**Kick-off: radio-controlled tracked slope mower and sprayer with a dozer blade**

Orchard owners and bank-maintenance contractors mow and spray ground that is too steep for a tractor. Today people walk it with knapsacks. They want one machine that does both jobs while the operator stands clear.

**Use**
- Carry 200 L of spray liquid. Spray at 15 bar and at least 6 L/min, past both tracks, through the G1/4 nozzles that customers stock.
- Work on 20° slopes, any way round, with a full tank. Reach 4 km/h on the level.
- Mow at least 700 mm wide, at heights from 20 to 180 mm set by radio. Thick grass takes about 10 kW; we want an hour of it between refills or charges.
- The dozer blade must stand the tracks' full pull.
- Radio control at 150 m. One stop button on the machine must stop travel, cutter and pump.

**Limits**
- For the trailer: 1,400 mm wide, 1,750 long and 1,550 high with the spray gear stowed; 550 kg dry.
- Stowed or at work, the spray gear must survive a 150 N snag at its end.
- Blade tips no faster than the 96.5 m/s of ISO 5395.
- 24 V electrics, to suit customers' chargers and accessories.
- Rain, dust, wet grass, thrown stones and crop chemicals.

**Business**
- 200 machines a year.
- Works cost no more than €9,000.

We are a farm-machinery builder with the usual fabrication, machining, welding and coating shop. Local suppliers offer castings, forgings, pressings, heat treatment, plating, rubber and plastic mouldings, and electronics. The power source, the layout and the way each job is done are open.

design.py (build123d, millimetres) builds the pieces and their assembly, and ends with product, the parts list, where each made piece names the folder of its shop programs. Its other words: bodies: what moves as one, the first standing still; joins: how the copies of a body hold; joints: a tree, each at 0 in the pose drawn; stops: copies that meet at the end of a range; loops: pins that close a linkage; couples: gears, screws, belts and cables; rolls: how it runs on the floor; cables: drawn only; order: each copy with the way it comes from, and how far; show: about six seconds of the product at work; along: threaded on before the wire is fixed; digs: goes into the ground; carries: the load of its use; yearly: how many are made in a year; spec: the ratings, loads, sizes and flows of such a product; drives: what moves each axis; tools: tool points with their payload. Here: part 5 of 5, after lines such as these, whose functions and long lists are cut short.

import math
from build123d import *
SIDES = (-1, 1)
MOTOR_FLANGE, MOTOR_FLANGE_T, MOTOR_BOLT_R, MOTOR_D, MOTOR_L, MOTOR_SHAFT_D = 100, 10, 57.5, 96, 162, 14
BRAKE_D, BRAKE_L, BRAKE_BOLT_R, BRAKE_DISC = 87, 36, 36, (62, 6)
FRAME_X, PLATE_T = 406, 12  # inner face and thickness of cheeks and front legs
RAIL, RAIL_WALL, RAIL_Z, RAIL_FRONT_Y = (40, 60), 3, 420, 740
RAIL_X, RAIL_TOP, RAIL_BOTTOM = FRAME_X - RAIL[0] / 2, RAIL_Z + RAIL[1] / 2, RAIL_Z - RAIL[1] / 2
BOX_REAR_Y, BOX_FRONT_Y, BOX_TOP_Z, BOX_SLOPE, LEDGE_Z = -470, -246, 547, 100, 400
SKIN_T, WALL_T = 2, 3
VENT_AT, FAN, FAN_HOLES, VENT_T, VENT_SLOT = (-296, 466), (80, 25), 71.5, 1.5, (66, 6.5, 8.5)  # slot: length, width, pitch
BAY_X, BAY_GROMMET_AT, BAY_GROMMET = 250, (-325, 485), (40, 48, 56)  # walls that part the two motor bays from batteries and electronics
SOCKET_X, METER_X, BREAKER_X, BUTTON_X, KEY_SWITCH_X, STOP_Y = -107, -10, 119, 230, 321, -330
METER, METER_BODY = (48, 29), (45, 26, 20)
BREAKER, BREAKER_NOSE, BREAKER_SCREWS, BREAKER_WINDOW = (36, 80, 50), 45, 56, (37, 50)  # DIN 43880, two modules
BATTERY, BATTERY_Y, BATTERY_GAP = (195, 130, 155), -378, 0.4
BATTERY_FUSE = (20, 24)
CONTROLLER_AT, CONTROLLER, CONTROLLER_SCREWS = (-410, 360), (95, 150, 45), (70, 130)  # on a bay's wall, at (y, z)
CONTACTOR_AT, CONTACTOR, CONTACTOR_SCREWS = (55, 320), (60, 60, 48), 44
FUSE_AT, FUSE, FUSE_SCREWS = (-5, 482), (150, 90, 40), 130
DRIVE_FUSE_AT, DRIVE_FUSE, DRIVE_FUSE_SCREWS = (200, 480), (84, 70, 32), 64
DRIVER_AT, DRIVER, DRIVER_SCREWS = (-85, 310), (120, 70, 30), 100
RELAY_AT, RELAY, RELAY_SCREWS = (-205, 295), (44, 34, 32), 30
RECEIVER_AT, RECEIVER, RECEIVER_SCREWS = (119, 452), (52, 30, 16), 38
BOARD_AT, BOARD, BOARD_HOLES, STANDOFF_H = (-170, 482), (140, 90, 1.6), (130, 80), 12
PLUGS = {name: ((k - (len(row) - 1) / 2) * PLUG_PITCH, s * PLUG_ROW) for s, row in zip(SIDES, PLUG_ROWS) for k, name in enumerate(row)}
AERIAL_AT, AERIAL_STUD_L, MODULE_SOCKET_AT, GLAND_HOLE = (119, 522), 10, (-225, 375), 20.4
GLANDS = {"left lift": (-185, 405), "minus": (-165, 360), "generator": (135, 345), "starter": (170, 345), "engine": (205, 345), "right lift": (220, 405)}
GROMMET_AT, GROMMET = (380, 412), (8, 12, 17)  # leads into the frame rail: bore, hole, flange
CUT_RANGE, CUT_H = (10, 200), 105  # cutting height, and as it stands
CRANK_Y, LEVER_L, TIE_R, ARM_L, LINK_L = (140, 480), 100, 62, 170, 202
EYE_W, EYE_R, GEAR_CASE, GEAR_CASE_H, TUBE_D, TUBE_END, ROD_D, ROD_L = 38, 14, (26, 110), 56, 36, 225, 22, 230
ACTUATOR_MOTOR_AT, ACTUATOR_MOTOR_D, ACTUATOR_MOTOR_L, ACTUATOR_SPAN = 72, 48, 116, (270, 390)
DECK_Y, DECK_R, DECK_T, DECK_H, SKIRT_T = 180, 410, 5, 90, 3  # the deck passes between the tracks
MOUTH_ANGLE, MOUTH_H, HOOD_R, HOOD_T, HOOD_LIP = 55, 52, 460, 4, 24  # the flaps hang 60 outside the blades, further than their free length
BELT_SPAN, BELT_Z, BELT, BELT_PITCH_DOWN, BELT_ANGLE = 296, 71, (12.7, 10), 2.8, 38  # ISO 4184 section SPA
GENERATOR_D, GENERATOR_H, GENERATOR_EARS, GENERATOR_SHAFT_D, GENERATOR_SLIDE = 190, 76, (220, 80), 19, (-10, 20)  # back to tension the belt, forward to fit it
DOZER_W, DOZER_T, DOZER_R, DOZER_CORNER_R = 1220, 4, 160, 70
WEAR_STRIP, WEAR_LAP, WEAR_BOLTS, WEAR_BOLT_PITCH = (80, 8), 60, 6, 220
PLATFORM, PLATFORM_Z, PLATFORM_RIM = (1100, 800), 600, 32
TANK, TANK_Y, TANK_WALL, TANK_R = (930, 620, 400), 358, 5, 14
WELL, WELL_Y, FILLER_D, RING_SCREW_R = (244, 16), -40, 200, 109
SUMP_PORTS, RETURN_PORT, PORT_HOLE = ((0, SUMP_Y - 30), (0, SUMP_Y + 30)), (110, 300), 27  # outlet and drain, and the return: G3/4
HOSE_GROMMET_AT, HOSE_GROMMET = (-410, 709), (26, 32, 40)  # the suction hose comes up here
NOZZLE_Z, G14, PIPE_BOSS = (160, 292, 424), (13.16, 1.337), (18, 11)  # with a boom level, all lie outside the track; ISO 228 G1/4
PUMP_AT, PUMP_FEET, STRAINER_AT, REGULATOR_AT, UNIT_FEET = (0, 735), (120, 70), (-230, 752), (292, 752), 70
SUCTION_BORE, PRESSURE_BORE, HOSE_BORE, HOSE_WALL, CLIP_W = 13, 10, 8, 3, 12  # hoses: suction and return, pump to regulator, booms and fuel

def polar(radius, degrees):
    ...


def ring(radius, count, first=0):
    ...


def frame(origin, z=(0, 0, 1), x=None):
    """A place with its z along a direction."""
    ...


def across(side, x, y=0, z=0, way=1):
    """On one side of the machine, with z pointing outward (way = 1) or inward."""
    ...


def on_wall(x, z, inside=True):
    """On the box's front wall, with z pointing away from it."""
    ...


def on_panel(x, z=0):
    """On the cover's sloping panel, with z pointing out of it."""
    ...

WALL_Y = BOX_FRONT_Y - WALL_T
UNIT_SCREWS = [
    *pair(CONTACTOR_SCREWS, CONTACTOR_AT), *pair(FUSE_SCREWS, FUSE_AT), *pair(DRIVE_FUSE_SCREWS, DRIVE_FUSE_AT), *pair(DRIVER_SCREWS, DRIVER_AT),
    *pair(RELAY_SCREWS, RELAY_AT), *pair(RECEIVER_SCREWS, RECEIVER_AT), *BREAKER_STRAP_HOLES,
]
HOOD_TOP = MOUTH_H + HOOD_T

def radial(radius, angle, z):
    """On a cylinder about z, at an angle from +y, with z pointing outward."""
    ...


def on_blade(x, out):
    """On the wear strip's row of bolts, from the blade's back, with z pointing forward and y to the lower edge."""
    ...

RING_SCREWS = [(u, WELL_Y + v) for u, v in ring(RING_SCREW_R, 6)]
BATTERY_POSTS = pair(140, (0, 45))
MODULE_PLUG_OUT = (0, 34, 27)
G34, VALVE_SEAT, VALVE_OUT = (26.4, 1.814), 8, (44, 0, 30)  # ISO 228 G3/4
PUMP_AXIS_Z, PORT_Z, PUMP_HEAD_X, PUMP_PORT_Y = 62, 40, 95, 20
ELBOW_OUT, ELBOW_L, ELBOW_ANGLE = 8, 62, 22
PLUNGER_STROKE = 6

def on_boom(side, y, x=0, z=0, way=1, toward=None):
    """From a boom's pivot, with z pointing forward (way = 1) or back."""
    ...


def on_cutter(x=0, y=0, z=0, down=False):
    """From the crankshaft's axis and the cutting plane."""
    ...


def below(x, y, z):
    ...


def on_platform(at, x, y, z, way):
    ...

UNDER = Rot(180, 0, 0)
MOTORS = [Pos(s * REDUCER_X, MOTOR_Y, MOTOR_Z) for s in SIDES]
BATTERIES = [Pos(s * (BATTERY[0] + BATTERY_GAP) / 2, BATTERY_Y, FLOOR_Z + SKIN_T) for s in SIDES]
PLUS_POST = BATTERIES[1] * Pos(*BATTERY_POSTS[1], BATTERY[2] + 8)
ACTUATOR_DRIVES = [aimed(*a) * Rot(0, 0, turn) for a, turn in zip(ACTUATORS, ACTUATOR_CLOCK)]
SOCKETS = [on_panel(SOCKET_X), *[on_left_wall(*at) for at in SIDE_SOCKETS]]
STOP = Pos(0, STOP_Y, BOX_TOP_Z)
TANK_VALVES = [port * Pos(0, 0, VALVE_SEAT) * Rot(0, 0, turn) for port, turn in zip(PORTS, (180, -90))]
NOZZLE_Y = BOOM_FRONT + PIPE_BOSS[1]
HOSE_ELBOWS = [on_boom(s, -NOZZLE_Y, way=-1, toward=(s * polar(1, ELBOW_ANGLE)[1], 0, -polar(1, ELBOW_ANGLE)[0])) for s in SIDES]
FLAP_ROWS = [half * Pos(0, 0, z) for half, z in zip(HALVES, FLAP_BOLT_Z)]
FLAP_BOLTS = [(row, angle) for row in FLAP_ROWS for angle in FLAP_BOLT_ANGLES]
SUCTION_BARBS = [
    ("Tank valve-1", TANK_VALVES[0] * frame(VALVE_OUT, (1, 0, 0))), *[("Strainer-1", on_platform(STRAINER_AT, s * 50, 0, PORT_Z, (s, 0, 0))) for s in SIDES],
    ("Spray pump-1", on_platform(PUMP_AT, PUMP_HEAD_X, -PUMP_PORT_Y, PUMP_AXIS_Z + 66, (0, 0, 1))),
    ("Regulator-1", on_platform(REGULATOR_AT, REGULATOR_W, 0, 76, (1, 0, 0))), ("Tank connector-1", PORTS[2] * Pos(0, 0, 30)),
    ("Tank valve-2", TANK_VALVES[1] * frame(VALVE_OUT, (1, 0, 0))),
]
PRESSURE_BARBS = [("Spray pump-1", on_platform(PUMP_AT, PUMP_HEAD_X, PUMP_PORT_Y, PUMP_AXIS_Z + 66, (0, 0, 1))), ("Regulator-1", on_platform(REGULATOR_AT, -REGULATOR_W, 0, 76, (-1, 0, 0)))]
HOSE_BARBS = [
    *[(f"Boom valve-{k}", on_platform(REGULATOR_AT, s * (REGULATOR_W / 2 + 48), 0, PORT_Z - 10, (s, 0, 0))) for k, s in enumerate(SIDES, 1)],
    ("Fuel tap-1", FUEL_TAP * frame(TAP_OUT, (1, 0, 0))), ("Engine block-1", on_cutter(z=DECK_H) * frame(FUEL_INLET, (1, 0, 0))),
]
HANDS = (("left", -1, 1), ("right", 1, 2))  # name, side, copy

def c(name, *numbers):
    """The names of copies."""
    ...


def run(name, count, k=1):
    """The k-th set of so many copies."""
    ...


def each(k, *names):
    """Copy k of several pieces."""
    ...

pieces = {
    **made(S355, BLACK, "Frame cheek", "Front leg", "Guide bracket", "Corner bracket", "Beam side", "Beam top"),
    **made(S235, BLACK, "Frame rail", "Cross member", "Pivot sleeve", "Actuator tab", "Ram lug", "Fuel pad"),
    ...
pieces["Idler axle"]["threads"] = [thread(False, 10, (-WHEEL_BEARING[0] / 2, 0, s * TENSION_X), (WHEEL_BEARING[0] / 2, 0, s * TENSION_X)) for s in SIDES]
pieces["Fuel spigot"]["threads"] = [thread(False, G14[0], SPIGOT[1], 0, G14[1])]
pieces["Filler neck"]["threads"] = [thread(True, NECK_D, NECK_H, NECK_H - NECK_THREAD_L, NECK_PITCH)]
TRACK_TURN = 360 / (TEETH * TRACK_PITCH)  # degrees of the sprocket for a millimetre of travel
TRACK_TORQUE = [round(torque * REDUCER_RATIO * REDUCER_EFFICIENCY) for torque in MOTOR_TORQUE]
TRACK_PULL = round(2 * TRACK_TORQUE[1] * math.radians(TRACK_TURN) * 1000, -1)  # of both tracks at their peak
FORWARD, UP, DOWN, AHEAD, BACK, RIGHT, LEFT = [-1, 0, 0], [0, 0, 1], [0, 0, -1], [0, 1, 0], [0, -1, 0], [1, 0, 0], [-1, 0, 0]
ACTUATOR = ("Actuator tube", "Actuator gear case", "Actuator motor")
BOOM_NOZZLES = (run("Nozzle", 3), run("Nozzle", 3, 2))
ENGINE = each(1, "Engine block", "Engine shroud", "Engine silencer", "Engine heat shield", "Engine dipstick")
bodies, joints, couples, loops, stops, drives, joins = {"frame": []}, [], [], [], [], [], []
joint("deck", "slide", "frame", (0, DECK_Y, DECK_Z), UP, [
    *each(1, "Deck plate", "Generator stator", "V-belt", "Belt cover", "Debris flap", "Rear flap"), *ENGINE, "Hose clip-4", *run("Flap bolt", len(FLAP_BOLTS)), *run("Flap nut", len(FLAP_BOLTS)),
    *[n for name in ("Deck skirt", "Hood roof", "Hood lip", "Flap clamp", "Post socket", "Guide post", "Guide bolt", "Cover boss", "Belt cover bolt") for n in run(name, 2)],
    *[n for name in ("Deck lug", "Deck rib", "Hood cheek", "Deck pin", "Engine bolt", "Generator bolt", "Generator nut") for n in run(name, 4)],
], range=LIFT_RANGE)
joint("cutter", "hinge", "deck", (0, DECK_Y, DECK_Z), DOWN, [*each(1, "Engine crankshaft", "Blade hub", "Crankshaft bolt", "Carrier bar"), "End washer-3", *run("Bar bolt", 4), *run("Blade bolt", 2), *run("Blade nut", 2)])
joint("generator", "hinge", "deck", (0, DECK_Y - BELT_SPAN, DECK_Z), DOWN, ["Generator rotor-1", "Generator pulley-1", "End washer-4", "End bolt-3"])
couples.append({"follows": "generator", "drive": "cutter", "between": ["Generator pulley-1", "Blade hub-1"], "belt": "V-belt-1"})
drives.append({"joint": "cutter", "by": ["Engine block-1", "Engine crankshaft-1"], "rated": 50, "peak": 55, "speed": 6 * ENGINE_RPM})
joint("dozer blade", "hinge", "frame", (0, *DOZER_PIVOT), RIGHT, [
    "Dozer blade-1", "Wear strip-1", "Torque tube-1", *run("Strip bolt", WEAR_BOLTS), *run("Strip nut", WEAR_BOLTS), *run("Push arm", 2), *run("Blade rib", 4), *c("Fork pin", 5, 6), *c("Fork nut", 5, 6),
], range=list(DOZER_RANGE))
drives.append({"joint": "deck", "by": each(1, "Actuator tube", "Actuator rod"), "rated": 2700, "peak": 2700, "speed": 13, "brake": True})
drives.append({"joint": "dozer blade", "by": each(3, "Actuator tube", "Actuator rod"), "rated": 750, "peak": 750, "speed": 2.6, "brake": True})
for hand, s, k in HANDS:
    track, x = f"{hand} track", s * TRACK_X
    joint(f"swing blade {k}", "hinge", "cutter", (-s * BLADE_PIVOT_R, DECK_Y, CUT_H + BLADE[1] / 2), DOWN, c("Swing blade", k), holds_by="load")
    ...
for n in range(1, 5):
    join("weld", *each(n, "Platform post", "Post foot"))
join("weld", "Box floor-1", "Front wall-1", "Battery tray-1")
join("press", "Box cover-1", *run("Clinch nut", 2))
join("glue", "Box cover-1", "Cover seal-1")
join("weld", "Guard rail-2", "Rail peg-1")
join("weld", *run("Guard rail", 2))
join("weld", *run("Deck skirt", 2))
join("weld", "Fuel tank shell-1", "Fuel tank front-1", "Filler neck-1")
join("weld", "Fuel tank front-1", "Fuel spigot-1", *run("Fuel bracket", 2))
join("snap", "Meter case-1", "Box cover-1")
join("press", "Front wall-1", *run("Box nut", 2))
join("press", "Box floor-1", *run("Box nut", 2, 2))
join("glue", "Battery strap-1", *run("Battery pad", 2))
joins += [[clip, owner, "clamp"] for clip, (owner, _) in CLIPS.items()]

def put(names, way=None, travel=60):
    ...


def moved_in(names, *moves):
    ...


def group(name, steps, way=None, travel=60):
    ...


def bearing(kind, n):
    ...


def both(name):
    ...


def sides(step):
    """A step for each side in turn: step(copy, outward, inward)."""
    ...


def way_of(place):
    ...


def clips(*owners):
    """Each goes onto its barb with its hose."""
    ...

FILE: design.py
def running_gear(k, out, inward):
    steps = [put(f"Beam top-{k}"), put(run("Beam side", 2, k), DOWN), put(run("Beam boss", 6, k), inward), put(run("Tension lug", 2, k), AHEAD)]
    for n in range(4 * k - 3, 4 * k + 1):
        wheel = [put(f"Road axle-{n}"), put(bearing("Wheel", 2 * n - 1), inward), put(f"Road wheel-{n}", out, 130), put(bearing("Wheel", 2 * n), out), put(f"Wheel spacer-{2 * n - 1}", inward), put(f"Wheel spacer-{2 * n}", out)]
        steps += [*group(f"road wheel {n}", wheel, DOWN, 120), put(f"Axle bolt-{2 * n - 1}", inward), put(f"Axle bolt-{2 * n}", out)]
    n = 8 + k
    idler = [put(f"Idler hub-{k}"), put(f"Idler disc-{k}", out, 80), put(bearing("Wheel", 2 * n - 1), inward), put(f"Bearing spacer-{k}", out, 110), put(bearing("Wheel", 2 * n), out), put(f"Wheel spacer-{2 * n - 1}", inward), put(f"Wheel spacer-{2 * n}", out)]
    steps += [*group(f"idler {k}", idler, UP, 160), put(f"Idler axle-{k}", out, 190), put(run("Tension nut", 2, k), UP, 80), put(run("Tension bolt", 2, k), AHEAD, 120)]
    return [*group(f"running gear {k}", steps, out, 100), put(run("Beam bolt", 6, k), inward)]


def track_drive(k, out, inward):
    shaft = [put(f"Drive shaft-{k}"), put(bearing("Shaft", 2 * k - 1), inward, 140), put(bearing("Shaft", 2 * k), out, 80)]
    cartridge = [put(f"Bearing housing-{k}"), *group(f"shaft {k}", shaft, inward, 150), put(f"Circlip-{k}", inward, 130), put(f"Shaft seal-{k}", out), put(f"Seal sleeve-{k}", out, 80), put(each(k, "Reducer key", "Hub key"), AHEAD, 30)]
    gearbox = [*cartridge, put(each(k, "Reducer case", "Reducer wheel", "Reducer worm"), inward, 120)]
    return [
        {"group": f"gearbox {k}", "steps": gearbox}, moved_in(f"@gearbox {k}", [130 * v for v in inward], (0, 0, -200)), put(run("Reducer bolt", 4, k), out),
        put(each(k, "Motor stator", "Motor rotor"), UP, 330), put(run("Motor screw", 4, k), UP, 300), put(each(k, "Brake coil", "Brake disc"), UP, 140), put(run("Brake screw", 3, k), UP, 140),
        put(f"Sprocket hub-{k}", out), put(f"Sprocket-{k}", out), put(run("Sprocket bolt", 4, k), out), put(f"End washer-{k}", out), put(f"End bolt-{k}", out),
    ]


def frame_side(k, out, inward):
    rail = [put(f"Frame rail-{k}"), put(run("Pivot sleeve", 2, k), out), put(f"Actuator tab-{k}", inward), put(f"Fuel pad-{k}", UP), put(f"Guide bracket-{k}", DOWN), put(f"Front leg-{k}", out)]
    return group(f"rail {k}", rail, AHEAD, 200)


def lift_side(k, out, inward):
    return [
        put(c("Pivot bush", 4 * k - 3, 4 * k - 1), inward), put(c("Pivot bush", 4 * k - 2, 4 * k), out), put(run("Bell crank", 2, k), UP, 200),
        put(run("Tie washer", 2, k), UP), put(f"Tie bar-{k}", UP), put(c("Crank pin", 4 * k - 3, 4 * k - 1), out, 90), put(each(k, "Outer lever", "Pivot washer"), out), put(each(k, "Rear crank pivot", "Front crank pivot"), out, 100),
    ]


def hang_deck(k, out, inward):
    return [put(run("Drop link", 2, k), UP, 260), moved_in(c("Crank pin", 4 * k - 2, 4 * k), [35 * v for v in inward], (0, 0, 200)), *[moved_in(f"Deck pin-{n}", [75 * v for v in inward], (0, way * 120, 0), (0, 0, 400)) for n, way in ((2 * k - 1, -1), (2 * k, 1))]]


def actuators(k, out, inward):
    return [
        put(each(k, *ACTUATOR, "Actuator rod"), UP, 100), put([f"Fork pin-{k}", f"Lever pin-{k}"], out, 90), put(f"Fork nut-{k}", inward, 25),
        put(f"Bridge spacer-{k}", UP), put(f"Bridge bolt-{k}", out, 110), put(f"Bridge nut-{k}", inward, 40),
        moved_in(each(k + 2, *ACTUATOR, "Actuator rod"), (0, 60, 0), (0, 0, 400)), put(c("Fork pin", k + 2, k + 4), out, 90), moved_in(c("Fork nut", k + 2, k + 4), [25 * v for v in inward], (0, 60, 0), (0, 0, 400)),
    ]


def boom_side(k, out, inward):
    hinge = [put(f"Boom quadrant-{k}"), put(f"Boom stud-{k}", AHEAD)]
    boom = [
        put(f"Boom tube-{k}"), put(f"Boom cap-{2 * k - 1}", DOWN), put(f"Boom cap-{2 * k}", UP), put(f"Pipe boss-{4 * k - 3}", BACK), put(run("Pipe boss", 4, k)[1:], AHEAD),
        *group(f"boom hinge {k}", hinge, AHEAD), put(BOOM_NOZZLES[k - 1], AHEAD), {"put": [f"Boom band-{k}"], "in_place": "tied"}, put(f"Hose elbow-{k}", BACK), put(f"Friction washer-{k}", AHEAD),
    ]
    return [put(f"Stop screw-{k}", BACK), *group(f"boom {k}", boom, BACK, 70), put(f"Disc spring-{k}", AHEAD), put(f"Boom nut-{k}", AHEAD), put(each(k, "Plunger body", "Plunger pin"), AHEAD)]


PANEL_OUT, PANEL_IN, LIP_OUT = [0, -1, 1], [0, 1, -1], [0, -1, -1]
frame_steps = [
    put("Box floor-1"), put(run("Box nut", 2, 2), DOWN), put("Battery tray-1", UP), *group("wall", [put("Front wall-1"), put(both("Box nut"), BACK)], AHEAD),
    put(both("Bay wall"), UP, 300), put("Left box side-1", LEFT), put("Right box side-1", RIGHT), put("Cover strip-1", BACK), *sides(lambda k, out, inward: [put(f"Frame cheek-{k}", out)]),
    *sides(frame_side), put("Cross member-1", AHEAD), put(both("Corner bracket"), DOWN, 320), put(run("Ram lug", 4), UP),
]
deck_steps = [
    put("Deck plate-1"), put("Deck skirt-1", DOWN, 80), put("Deck skirt-2", DOWN, 80), put([*run("Deck lug", 4), *both("Post socket")], UP), put(run("Deck rib", 4), UP), put(both("Cover boss"), DOWN, 100),
    *[step for k, way in ((1, AHEAD), (2, BACK)) for step in (put(f"Hood roof-{k}", way), put(f"Hood lip-{k}", way), put(run("Hood cheek", 2, k), DOWN, 70))],
    put(both("Guide post"), UP), put(both("Guide bolt"), DOWN, 80),
    put([*ENGINE, "Engine crankshaft-1"], UP, 80), put(run("Engine bolt", 4), DOWN, 80),
    *clips("Engine block-1"), put(["Generator stator-1", "Generator rotor-1"], UP, 60), put(run("Generator bolt", 4), DOWN, 80), put(run("Generator nut", 4), UP),
    put(["Blade hub-1", "Generator pulley-1"], DOWN, 80), put(c("End washer", 3, 4), DOWN), put(["Crankshaft bolt-1", "End bolt-3"], DOWN, 80),
    {"put": ["V-belt-1"], "in_place": "wound"},  # an endless belt, laid over its pulleys with the generator slid forward
    put("Belt cover-1", DOWN, 100), put(both("Belt cover bolt"), DOWN),
    *group("cutter", [put("Carrier bar-1"), put(both("Swing blade"), DOWN), put(both("Blade bolt"), DOWN), put(both("Blade nut"), UP)], DOWN), put(run("Bar bolt", 4), DOWN),
    *[step for k, name, way in ((1, "Debris flap-1", AHEAD), (2, "Rear flap-1", BACK)) for step in (put(name, way), put(f"Flap clamp-{k}", way))],
    *[put(f"Flap bolt-{n}", way_of(p * radial(DECK_R, a, 0)), 30) for n, (p, a) in enumerate(FLAP_BOLTS, 1)],
    *[moved_in(f"Flap nut-{n}", [-20 * v for v in way_of(p * radial(DECK_R, a, 0))], (0, 0, 80 if p is FLAP_ROWS[0] else -80)) for n, (p, a) in enumerate(FLAP_BOLTS, 1)],
]
dozer_steps = [
    put("Torque tube-1"), *sides(lambda k, out, inward: [put(f"Blade rib-{2 * k - 1}", out, 280), put(f"Blade rib-{2 * k}", out, 230), put(f"Push arm-{k}", out)]), put("Dozer blade-1", AHEAD), put("Wear strip-1", AHEAD),
    put(run("Strip bolt", WEAR_BOLTS), way_of(on_blade(0, 0))), put(run("Strip nut", WEAR_BOLTS), way_of(on_blade(0, 0) * UNDER)),
]
fuel_steps = [
    put("Fuel tank shell-1"), put("Filler neck-1", UP), put(both("Fuel baffle"), AHEAD, 130), put("Fuel tank front-1", AHEAD, 130), put("Fuel spigot-1", AHEAD), put("Fuel bracket-1", LEFT), put("Fuel bracket-2", RIGHT),
    put("Fuel cap-1", UP), put("Fuel tap-1", AHEAD), *clips("Fuel tap-1"),
]
breaker_steps = [put("Breaker strap-1"), put(["Breaker case-1", "Breaker toggle-1"], PANEL_OUT), put(both("Breaker screw"), PANEL_IN)]
cover_steps = [
    put("Box cover-1"), put(both("Clinch nut"), [0, 1, 1], 150), put("Cover seal-1", DOWN, 40),
    put(["Meter case-1", "Meter display-1"], PANEL_OUT), put("Power socket-1", PANEL_OUT), put(both("Socket screw"), PANEL_OUT), put(both("Socket nut"), PANEL_IN),
    put(["Start button body-1", "Start button lens-1"], PANEL_OUT), put("Key switch-1", PANEL_OUT), put(both("Panel nut"), PANEL_IN),
    put("Stop collar-1", UP), put(["Stop button body-1", "Stop button head-1"], UP), put("Panel nut-3", DOWN),
]
tank_steps = [
    put("Spray tank-1"),
    *[moved_in(name, (0, 0, 120), (0, WELL_Y - y, 0), (0, 0, TANK[2])) for name, (_, y) in zip(("Tank outlet-1", "Tank drain-1"), SUMP_PORTS)],
    moved_in("Tank connector-1", (0, -50, 0), (0, 0, TANK[2] / 2 - RETURN_PORT[1]), (-RETURN_PORT[0], WELL_Y - TANK[1] / 2 + 40, 0), (0, 0, TANK[2] / 2 + 40)),
    put(both("Connector nut"), DOWN), put("Connector nut-3", AHEAD), put("Lid ring-1", UP), put(run("Ring screw", 6), UP),
    *[moved_in(f"{name}-{n}", (0, 0, -20), (-u, WELL_Y - v, 0), (0, 0, 80)) for name in ("Ring washer", "Ring nut") for n, (u, v) in enumerate(RING_SCREWS, 1)],
    put("Filler basket-1", UP, 160), put("Tank lid-1", UP), *clips("Tank connector-1"),
]
module_steps = [
    put("Platform-1"), put(both("Platform beam"), DOWN), put([*both("Platform joist"), *run("Platform outrigger", 6)], DOWN), put(run("Crush sleeve", 4), DOWN), put(run("Platform post", 4), DOWN), put(run("Post foot", 4), DOWN),
    put([*run("Rail upright", 8), *both("Boom post")], UP), put(both("Boom bracket"), BACK), put("Guard rail-1", BACK, 80), put("Guard rail-2", AHEAD, 80), put("Rail peg-1", LEFT), put("Hose grommet-1", UP),
    *sides(boom_side),
    {"group": "pump", "steps": [put("Spray pump-1"), *clips("Spray pump-1")]},
    {"group": "strainer", "steps": [put("Strainer-1"), *clips("Strainer-1")]},
    {"group": "regulator", "steps": [put("Regulator-1"), put("Boom valve-1", LEFT), put("Boom valve-2", RIGHT), *clips("Regulator-1", *both("Boom valve"))]},
    *[moved_in(name, (0, -80, 0), (0, 0, 200)) for name in ("@pump", "@strainer", "@regulator")],
    moved_in(c("Pump nut", 1, 3, 5, 7), (0, -60, 0), (0, 0, 200)), put(c("Pump nut", 2, 4, 6, 8), AHEAD), put([*run("Pump screw", 4), *run("Fitting screw", 4)], DOWN),
    put(run("Tie rod", 4), UP), put(c("Rod nut", 1, 3, 5, 7), UP, 440), put(c("Rod nut", 2, 4, 6, 8), DOWN),
    *group("tank", tank_steps, UP, 750), put(both("Hold-down bar"), UP), put("Hose hook-1", UP), put(run("Hold-down nut", 4), UP),
    put(both("Tank valve"), DOWN), *clips(*both("Tank valve")),
]
order = [
    *frame_steps, moved_in(both("Grommet"), (0, -50, 0), (0, 0, 200)), put(both("Rail plug"), AHEAD),
    *sides(lambda k, out, inward: [put(f"Bay grommet-{k}", inward), put(run("Cheek bolt", 2, k), out)]),
    *sides(running_gear), *sides(track_drive),
    {"put": both("Rubber track"), "in_place": "wound"},  # endless tracks, levered on with the idlers run back
    put(both("Drive controller"), UP, 300), *sides(lambda k, out, inward: [put(run("Controller screw", 4, k), inward)]),
    put(each(1, "Main contactor", "Actuator driver", "Pump relay"), UP, 300), put(each(1, "Fuse block", "Drive fuse block", "Radio receiver"), UP, 130), put(run("Unit screw", len(UNIT_SCREWS) - 2), AHEAD),
    put(run("Standoff", 4), BACK), put("Control board-1", BACK), put(run("Board screw", 4), BACK),
    put([*run("Cable gland", len(GLANDS)), "Module socket-1", "Aerial-1"], AHEAD), moved_in([*run("Gland nut", len(GLANDS) + 1), "Aerial nut-1"], (0, -110, 0), (0, 0, 220)),
    put(both("Fan"), UP, 130), *sides(lambda k, out, inward: [put(f"Vent grille-{k}", out), put(run("Fan screw", 4, k), out)]),
    put(c("Power socket", 2, 3), LEFT), put(c("Socket screw", 3, 4, 5, 6), LEFT), moved_in(c("Socket nut", 3, 4, 5, 6), (12, 0, 0), (0, 0, 200)),
    put(both("Battery"), UP, 300), *group("strap", [put("Battery strap-1"), put(both("Battery pad"), DOWN, 180)], UP, 300), put(both("Strap screw"), UP, 300),
    put("Battery fuse-1", UP, 120), *group("breaker", breaker_steps, BACK, 150), put(c("Unit screw", len(UNIT_SCREWS) - 1, len(UNIT_SCREWS)), AHEAD),
    {"group": "cover", "steps": cover_steps}, moved_in("@cover", (0, -3, 11), (0, -20, 20), (0, -300, 0)), put(run("Cover screw", 3), BACK),
    put(both("Gear guard"), DOWN, 80), put(c("Guard bolt", 1, 3), LIP_OUT), put(c("Guard bolt", 2, 4), AHEAD),
    *sides(lambda k, out, inward: group(f"guide {k}", [put(f"Bush housing-{k}"), put(f"Guide bush-{k}", UP)], DOWN)), put(run("Bush washer", 8), UP), put(run("Bush screw", 8), UP), *sides(lift_side),
    *group("deck", deck_steps, DOWN, 500), *sides(hang_deck),
    *group("fuel tank", fuel_steps, UP, 200), put(run("Fuel tank bolt", 4), UP),
    *group("dozer", dozer_steps, AHEAD, 200), *sides(lambda k, out, inward: [put(f"Dozer pivot-{k}", inward)]),
    *sides(actuators),
    *group("spray module", module_steps, UP, 250), put(c("Post bolt", 2, 4), DOWN, 400), moved_in(c("Post bolt", 1, 3), (0, 0, -35), (0, -80, 0), (0, 0, 500)),
    moved_in("Module plug-1", (0, 15, 0), (0, 0, -150)),
]


RED, DARK, GREY, ORANGE = "red plastic", "black rubber", "grey plastic", "#f07820 rubber"


def cable(d, finish, *way):
    """Runs out along the z of its first place, through points, and in at its last place. A name changes the body that it follows."""
    body, stations = "frame", []
    for item in way:
        if isinstance(item, str):
            body = item
        else:
            stations.append((body, item.position if isinstance(item, Location) else Vector(item), Plane(item).z_dir if isinstance(item, Location) else None))
    points = [point for _, point, _ in stations]
    between = [axis or ((point - a).normalized() + (b - point).normalized()).normalized() for a, (_, point, axis), b in zip(points, stations[1:], points[2:])]
    ways = [stations[0][2], *between, -stations[-1][2]]
    return {"d": d, "finish": finish, "through": [[body, [round(v, 1) for v in point], [round(v, 3) for v in axis]] for (body, point, _), axis in zip(stations, ways)]}


def terminal(at, size, way, shift=0, out=15):
    """On a side of a wall unit, shifted along that side, and so far out from the wall."""
    x, z = at[0] + way[0] * size[0] / 2 + shift * (not way[0]), at[1] + way[2] * size[1] / 2 + shift * abs(way[0])
    return frame((x, WALL_Y - out, z), way)


def stud(at, size, x, z):
    """On a wall unit's face."""
    return on_wall(at[0] + x, at[1] + z) * Pos(0, 0, size[2])


def plug(name):
    return on_wall(*BOARD_AT) * Pos(*PLUGS[name], STANDOFF_H + BOARD[2])


def gland(name):
    """Both ends of the straight through a gland."""
    return [on_wall(*GLANDS[name], False) * Pos(0, 0, z) for z in (-10, 26)]


def post(side, k):
    return BATTERIES[side > 0] * Pos(side * BATTERY_POSTS[k][0], BATTERY_POSTS[k][1], BATTERY[2] + 8)


def pole(side, end):
    return on_panel(BREAKER_X) * frame((side * BREAKER[0] / 4, end * BREAKER[1] / 2, -BREAKER[2] / 2), (0, end, 0))


def behind(place, depth):
    return place * Pos(0, 0, -depth) * UNDER


def fuses(*side):
    return terminal(FUSE_AT, FUSE, *side)


def fuse_stud(x, z):
    return stud(FUSE_AT, FUSE, x, z)


def drive_fuses(*side):
    return terminal(DRIVE_FUSE_AT, DRIVE_FUSE, *side)


def contactor(*side):
    return terminal(CONTACTOR_AT, CONTACTOR, *side)


def driver(*side):
    return terminal(DRIVER_AT, DRIVER, *side)


def controller(s, shift, out=32):
    """On its top, shifted forward, and so far out from the bay's wall."""
    return Pos(s * (BAY_X + WALL_T + out), CONTROLLER_AT[0] + shift, CONTROLLER_AT[1] + CONTROLLER[1] / 2)


def bay(s, k):
    """Through the grommet of a bay's wall, at the k-th of eight places round it."""
    u, v = ring(12.5, 8)[k]
    return across(s, BAY_X + WALL_T / 2, BAY_GROMMET_AT[0] + u, BAY_GROMMET_AT[1] + v)


def motor_leads(s):
    """The three phases and the Hall sensors, from studs and a plug on the controller's open face."""
    way = (s * polar(1, 30)[1], -polar(1, 30)[0], 0)
    leads = []
    for d, finish, shift, up, height, (x, y, z) in MOTOR_LEADS:
        start = across(s, BAY_X + WALL_T + CONTROLLER[2], CONTROLLER_AT[0] + shift, CONTROLLER_AT[1] + up)
        leads.append(cable(d, finish, start, (s * x, y, z), MOTORS[s > 0] * frame((0, 0, height), way) * Pos(0, 0, MOTOR_D / 2)))
    return leads


def fan(s):
    return across(s, FRAME_X - WALL_T - FAN[1], VENT_AT[0] + 28, VENT_AT[1] + 28, -1)


def brake(s):
    return MOTORS[s > 0] * Pos(-s * 25, 0, MOTOR_L + BRAKE_L)


def in_rail(s):
    """Through the grommet, along the inside of the frame rail under its pivot sleeves, and out through its plug."""
    (x, z), low = GROMMET_AT, RAIL_BOTTOM + 9
    way = ((x, WALL_Y - 2, z), (x, BOX_FRONT_Y + 8, z), (x, 0, low), (x, CRANK_Y[1] + 60, low), (RAIL_X, RAIL_FRONT_Y - 10, RAIL_Z), (RAIL_X, RAIL_FRONT_Y + 6, RAIL_Z))
    return [frame((s * u, y, h), AHEAD) for u, y, h in way]


def gear_case(n):
    return ACTUATOR_DRIVES[n - 1] * frame((-EYE_W / 2, 0, ACTUATOR_MOTOR_AT), LEFT)


def generator(side, z):
    return on_cutter(0, -BELT_SPAN, DECK_H) * frame((side * GENERATOR_D / 2, 0, z), (side, 0, 0))


def starter(z):
    return on_cutter(150, -65, DECK_H) * frame((0, 0, z), BACK)


def ferrule(s):
    return HOSE_ELBOWS[s > 0] * frame((ELBOW_L, 0, ELBOW_OUT), RIGHT)


def hose(bore, finish, barbs, k, *way):
    """From one barb of a list to the next."""
    return cable(bore + 2 * HOSE_WALL, finish, barbs[k][1], *way, barbs[k + 1][1])


# of each lead to a motor: size, finish, its place on the controller, its height on the motor, and a point between
MOTOR_LEADS = ((9, DARK, -33, -60, 25, (350, -420, 288)), (9, DARK, -33, -15, 61, (350, -420, 330)), (9, DARK, -33, 30, 97, (350, -420, 370)), (5, GREY, -11, 60, 133, (345, -405, 405)))

# 24 V bus (22 to 28.9 V, 250 A) on the fuse block. Both of its sources pass the breaker, one pole of 125 A each, so that the breaker stops the whole machine:
#   two 12 V batteries in series, with a 150 A fuse and boots on their posts, and the generator (28 V, 125 A). Their minus leads go to the block's minus bus.
# 24 V drives (250 A): through the contactor, in 35 mm2, to the drive fuse block, which feeds all that moves the machine, deck and dozer blade:
#   each track's controller (125 A fuse, 25 mm2; it takes 100 A at most from the bus, gives its motor 160 A at most and reads its Hall sensors),
#   and the actuator driver (30 A fuse; a channel with its own current limit and encoder input for each of the four actuators).
#   The generator alone gives each track 50 A beside pump and controls, which climbs 20 degrees at 2.8 km/h with a full tank; the batteries add the rest for minutes.
# 24 V starter (100 A): 25 mm2, and back through the generator's minus lead, which is bonded to the engine.
# 24 V pump (25 A): through its relay and the module's plug, along the guard rail. 24 V sockets (20 A).
# 24 V controls (5 A): through the key switch to the board, both fans and the meter. 5 V (0.5 A): from the board's converter to its processor and the receiver.
# 24 V run (3 A): behind the stop button's NC contact. From it the board switches the contactor's coil, both brakes, the pump relay and the engine's start and run relays,
# so stop button, key and breaker each take the power from tracks, actuators and pump, drop the brakes and ground the ignition. The start button is an input of the board.
# A lead of 9 mm or more is one core; the others are drawn with all their cores in one sheath
cables = [
    cable(9, RED, post(-1, 0), (-19, -334, 452), (1, -334, 459), (20, -333, 450), post(1, 0)),
    cable(9, RED, PLUS_POST * frame((0, -BATTERY_FUSE[0] / 2, BATTERY_FUSE[1] / 2), BACK), (200, -403, 441), (188, -438, 437), (152, -446, 443), pole(1, -1)),
    cable(9, DARK, post(-1, 1), (-152, -336, 460), (-98, -337, 464), fuse_stud(-60, -28)),
    cable(9, RED, pole(1, 1), (114, -335, 536), (63, -311, 514), fuse_stud(60, 28)),
    cable(9, RED, pole(-1, 1), (94, -336, 538), (40, -318, 514), fuse_stud(36, 20)),
    cable(11, RED, fuses(DOWN, 5, 24), (-18, -272, 350), contactor(LEFT, 0, 24)),

    cable(11, RED, contactor(UP, 15, 24), (89, -272, 387), (161, -270, 413), drive_fuses(DOWN, -25, 20)),
    cable(9, RED, stud(DRIVE_FUSE_AT, DRIVE_FUSE, -28, -10), (135, -326, 484), (-8, -312, 501), (-177, -330, 476), bay(-1, 5), (-289, -361, 474), controller(-1, 18, 36)),
    cable(9, RED, stud(DRIVE_FUSE_AT, DRIVE_FUSE, 0, 0), (219, -318, 479), bay(1, 5), (290, -362, 475), controller(1, 18, 36)),
    cable(9, DARK, fuse_stud(-60, 28), (-100, -333, 503), (-189, -338, 489), bay(-1, 4), (-297, -387, 481), controller(-1, -8, 36)),
    cable(9, DARK, fuse_stud(-30, -2), (-1, -351, 488), (85, -339, 474), (191, -339, 482), bay(1, 4), (299, -376, 488), controller(1, -8, 36)),
    *motor_leads(-1), *motor_leads(1),
    cable(5, DARK, plug("left brake"), (-228, -300, 462), bay(-1, 7), (-290, -308, 478), brake(-1)),
    cable(5, DARK, plug("right brake"), (-87, -297, 441), (100, -297, 441), (200, -309, 462), bay(1, 7), (289, -306, 477), brake(1)),
    # generator and engine, with slack for the deck's travel
    cable(10, DARK, pole(-1, -1), (71, -447, 433), (22, -412, 440), (53, -336, 471), (121, -313, 456), *gland("generator"), (151, -185, 340), (261, -128, 328), "deck", (190, -33, 285), generator(1, 55)),
    cable(10, DARK, fuses(DOWN, -60, 28), (-80, -288, 399), (-138, -297, 370), *gland("minus"), (-176, -192, 357), (-266, -151, 319), "deck", (-197, -55, 222), generator(-1, 30)),
    cable(10, DARK, "deck", generator(1, 25), (135, -90, 218), (110, -20, 212), (30, -5, 211), on_cutter(0, -145, DECK_H) * frame((0, 0, 16), BACK)),
    cable(10, DARK, fuses(DOWN, 55, 30), (77, -289, 392), (142, -300, 363), *gland("starter"), (189, -173, 328), (229, -124, 306), "deck", (211, -16, 278), (164, 66, 287), starter(95)),
    cable(6, GREY, plug("engine"), (-111, -298, 424), (60, -300, 412), (176, -292, 374), *gland("engine"), (220, -185, 333), (246, -130, 301), "deck", (227, -27, 259), (174, 68, 262), starter(70)),
    # actuators
    cable(7, RED, drive_fuses(DOWN, 0, 8), (170, -258, 385), (100, -258, 372), (-10, -258, 378), driver(UP, 45, 10)),
    cable(7, DARK, fuses(DOWN, -40, 10), (-54, -269, 393), driver(UP, 28, 10)),
    cable(
        6, DARK, driver(UP, -50, 10), (-148, -280, 386), (-173, -278, 401),
        *gland("left lift"), (-201, -187, 438), (-207, -196, 508), "left lift actuator", ACTUATOR_DRIVES[0] * frame((EYE_W / 2 + ACTUATOR_MOTOR_L, 0, ACTUATOR_MOTOR_AT), RIGHT),
    ),
    cable(6, DARK, driver(UP, 10, 10), (-37, -261, 402), (100, -262, 415), (197, -284, 410), *gland("right lift"), (252, -193, 465), (284, -204, 504), "right lift actuator", (337, -138, 542), gear_case(2)),
    cable(
        6, DARK, driver(UP, -35, 20), (-153, -297, 409), (-217, -308, 472), bay(-1, 0), (-321, -296, 492), (-367, -279, 470),
        (-374, -274, 423), *in_rail(-1), (-330, 786, 423), (-242, 794, 406), "left dozer actuator", gear_case(3),
    ),
    cable(6, DARK, driver(UP, -5, 20), (-26, -300, 422), (137, -291, 429), (222, -306, 476), bay(1, 0), (319, -293, 494), (368, -279, 470), (373, -274, 423), *in_rail(1), (330, 786, 423), (242, 795, 407), "right dozer actuator", gear_case(4)),
    # pump
    cable(7, DARK, fuses(DOWN, -25, 30), (-72, -296, 373), (-168, -277, 346), terminal(RELAY_AT, RELAY, UP, 12, 22)),
    cable(7, DARK, terminal(RELAY_AT, RELAY, UP, -12, 28), (-223, -281, 360), behind(on_wall(*MODULE_SOCKET_AT, False), 10)),
    cable(
        8, DARK, on_wall(*MODULE_SOCKET_AT, False) * frame(MODULE_PLUG_OUT, AHEAD), (-237, -195, 307), (-261, -110, 345), (-266, -40, 388), (-270, -16, 495), (-263, -8, 601), (-280, 0, 692), (-323, 6, 728), (-429, 23, 727),
        (-495, 63, 727), (-516, 200, 727), (-518, 400, 726), (-516, 528, 711), (-499, 623, 642), (-459, 673, 615), (-399, 680, 611), (-251, 684, 608), (-162, 699, 619), on_platform(PUMP_AT, -105, -15, PUMP_AXIS_Z - 20, LEFT),
    ),
    # controls
    cable(5, DARK, fuses(LEFT, -15, 34), (-119, -298, 461), (-161, -288, 451), plug("supply")),
    cable(4, GREY, plug("contactor"), (-140, -285, 420), (0, -293, 385), contactor(UP, -15, 40)),
    cable(4, GREY, plug("pump"), (-200, -290, 425), (-205, -275, 350), terminal(RELAY_AT, RELAY, UP, 0, 10)),
    cable(4, GREY, plug("left drive"), (-218, -301, 453), bay(-1, 6), (-274, -372, 459), controller(-1, 5, 14)),
    cable(4, GREY, plug("right drive"), (-105, -301, 448), (100, -319, 449), (210, -320, 465), bay(1, 6), (274, -372, 459), controller(1, 5, 14)),
    cable(4, GREY, plug("actuators"), (-125, -295, 495), (-95, -272, 430), driver(UP, -20, 10)),
    cable(4, GREY, plug("receiver"), (-98, -288, 527), (58, -300, 537), (73, -283, 527), terminal(RECEIVER_AT, RECEIVER, LEFT, 0, 8)),
    cable(3, DARK, terminal(RECEIVER_AT, RECEIVER, UP, 22, 8), (150, -260, 490), (145, -275, 520), behind(on_wall(*AERIAL_AT, False), AERIAL_STUD_L)),
    cable(4, DARK, plug("fan"), (-224, -289, 519), bay(-1, 1), (-321, -286, 503), fan(-1)),
    cable(4, DARK, plug("fan") * Pos(0, -4), (-180, -300, 525), (-40, -303, 528), (180, -300, 520), bay(1, 1), (320, -285, 505), fan(1)),
    # the cover's devices, on plugs, with slack to draw the cover back
    cable(4, GREY, plug("meter"), (-200, -320, 510), (-189, -413, 465), (-82, -396, 448), (-24, -365, 468), behind(on_panel(METER_X), METER_BODY[2])),
    cable(5, GREY, plug("stop"), (-185, -314, 514), (-199, -368, 479), (-124, -378, 460), (-22, -339, 475), behind(STOP, 45.5)),
    cable(4, GREY, plug("start"), (-152, -320, 511), (-98, -411, 458), (58, -343, 450), (207, -328, 459), behind(on_panel(BUTTON_X), 36)),
    cable(5, GREY, plug("key"), (-132, -313, 513), (-62, -360, 507), (69, -313, 490), (200, -322, 504), bay(1, 2), (334, -340, 522), (366, -350, 492), (344, -358, 465), behind(on_panel(KEY_SWITCH_X), 40)),
    cable(6, DARK, fuses(LEFT, 5, 34), (-140, -299, 484), (-199, -351, 456), (-121, -376, 468), behind(SOCKETS[0], 22)),
    # the sockets in the left wall
    cable(6, DARK, fuses(LEFT, 35, 34), (-130, -305, 522), (-205, -326, 521), bay(-1, 2), (-320, -353, 488), behind(SOCKETS[1], 22)),
    cable(6, DARK, fuses(LEFT, 20, 34), (-130, -312, 505), (-205, -333, 497), bay(-1, 3), (-315, -360, 465), behind(SOCKETS[2], 22)),
    # fuel
    hose(HOSE_BORE, DARK, HOSE_BARBS, 2, (134, -74, 343), (234, -49, 330), "deck", (216, 55, 345)),
    # spray liquid: sump, stop valve, strainer, pump, regulator, and from there back to the tank and to the booms. The drain hose ends ahead of the deck
    hose(SUCTION_BORE, "clear", SUCTION_BARBS, 0, (-181, 561, 518), (-334, 621, 514), (-405, 683, 544), frame((*HOSE_GROMMET_AT, PLATFORM_Z), (0.3, 0.15, 1)), (-375, 724, 641)),
    cable(SUCTION_BORE + 2 * HOSE_WALL, DARK, SUCTION_BARBS[-1][1], (0, 720, 499), (1, 755, 439), below(0, 756, RAIL_BOTTOM - 80) * UNDER),
    hose(SUCTION_BORE, "clear", SUCTION_BARBS, 2, (-135, 748, 660), (-104, 726, 745), (-76, 715, 779), (1, 707, 807), (59, 707, 790), (85, 711, 765)),
    hose(PRESSURE_BORE, DARK, PRESSURE_BARBS, 0, (104, 754, 755), (128, 750, 772), (156, 747, 772), (180, 745, 756), (205, 747, 698), (225, 750, 681)),
    hose(SUCTION_BORE, "clear", SUCTION_BARBS, 4, (406, 750, 721), (393, 746, 810), (259, 767, 868), (145, 762, 893)),
    cable(
        HOSE_BORE + 2 * HOSE_WALL, ORANGE, HOSE_BARBS[0][1], (176, 734, 637), (128, 681, 678), (47, 683, 716), (-199, 678, 712),
        (-348, 680, 723), (-419, 682, 682), (-482, 684, 681), (-513, 683, 717), "left boom", ferrule(-1),
    ),
    cable(HOSE_BORE + 2 * HOSE_WALL, ORANGE, HOSE_BARBS[1][1], (418, 728, 635), (465, 692, 648), (508, 683, 683), (517, 680, 740), "right boom", ferrule(1)),
]

BOOM_LOCKS, BOOMS = [f"{hand} boom lock" for hand, *_ in HANDS], [f"{hand} boom" for hand, *_ in HANDS]


def driving(distance, turns):
    return {"roll": distance, "left track": distance * TRACK_TURN, "right track": distance * TRACK_TURN, "cutter": 360 * turns}


product = {
    "name": "Tracked slope mower with 200 L spray module",
    "yearly": 200,
    "pieces": pieces,
    "bodies": bodies,
    "joins": joins,
    "joints": joints,
    "stops": stops,
    "loops": loops,
    "couples": couples,
    "drives": drives,
    "rolls": {"along": AHEAD, "wheels": []},
    "tools": [{"on": "Spray tank-1", "at": [0, TANK_Y, PLATFORM_Z + TANK[2] / 2], "payload_kg": 200}],
    "digs": ["Wear strip-1"],
    "carries": [{"on": ["Platform-1"], "newtons": 2000}],
    "cables": cables,
    "order": order,
    "show": [
        {"move": dict.fromkeys(BOOM_LOCKS, PLUNGER_STROKE), "seconds": 0.3},
        {"move": dict.fromkeys(BOOMS, 90), "seconds": 1.2},
        {"move": dict.fromkeys(BOOM_LOCKS, 0), "seconds": 0.3},
        {"move": {"deck": -60, "dozer blade": -13}, "seconds": 1},
        {"move": driving(700, 4), "seconds": 2, "steady": True},
        {"move": {"deck": 90, "dozer blade": 20}, "seconds": 1.2},
        {"move": driving(0, 8), "seconds": 2, "steady": True},
    ],
    "spec": {
        "grams": 450000,
        "volts": 24,
        "flows": [
            {"of": "water", "bar": 0, "in": [0, TANK_Y + WELL_Y, PLATFORM_Z + TANK[2] / 2], "out": list((TANK_VALVES[0] * Pos(VALVE_OUT) * Pos(-2, 0)).position), "bore": 9},
            *[{"of": "water", "bar": 15, "in": list(on_boom(s, -NOZZLE_Y).position), "out": list(on_boom(s, NOZZLE_Y, z=NOZZLE_Z[-1]).position), "bore": 5} for s in SIDES],
        ],
        "loads": [
            {"on": "Wear strip-1", "newtons": TRACK_PULL, "way": BACK, "at": list(on_blade(0, DOZER_T + WEAR_STRIP[1]).position)},
            {"on": "Hood roof-1", "newtons": TRACK_PULL, "way": BACK, "at": [0, DECK_Y + HOOD_R - SKIRT_T, CUT_H + HOOD_TOP]},  # the deck against a stump
            *[{"joint": f"{hand} track", "newton_metres": TRACK_TORQUE[1]} for hand, *_ in HANDS],
            *[{"in": name, "bar": 15} for name in both("Boom tube")],
        ],
    },
}
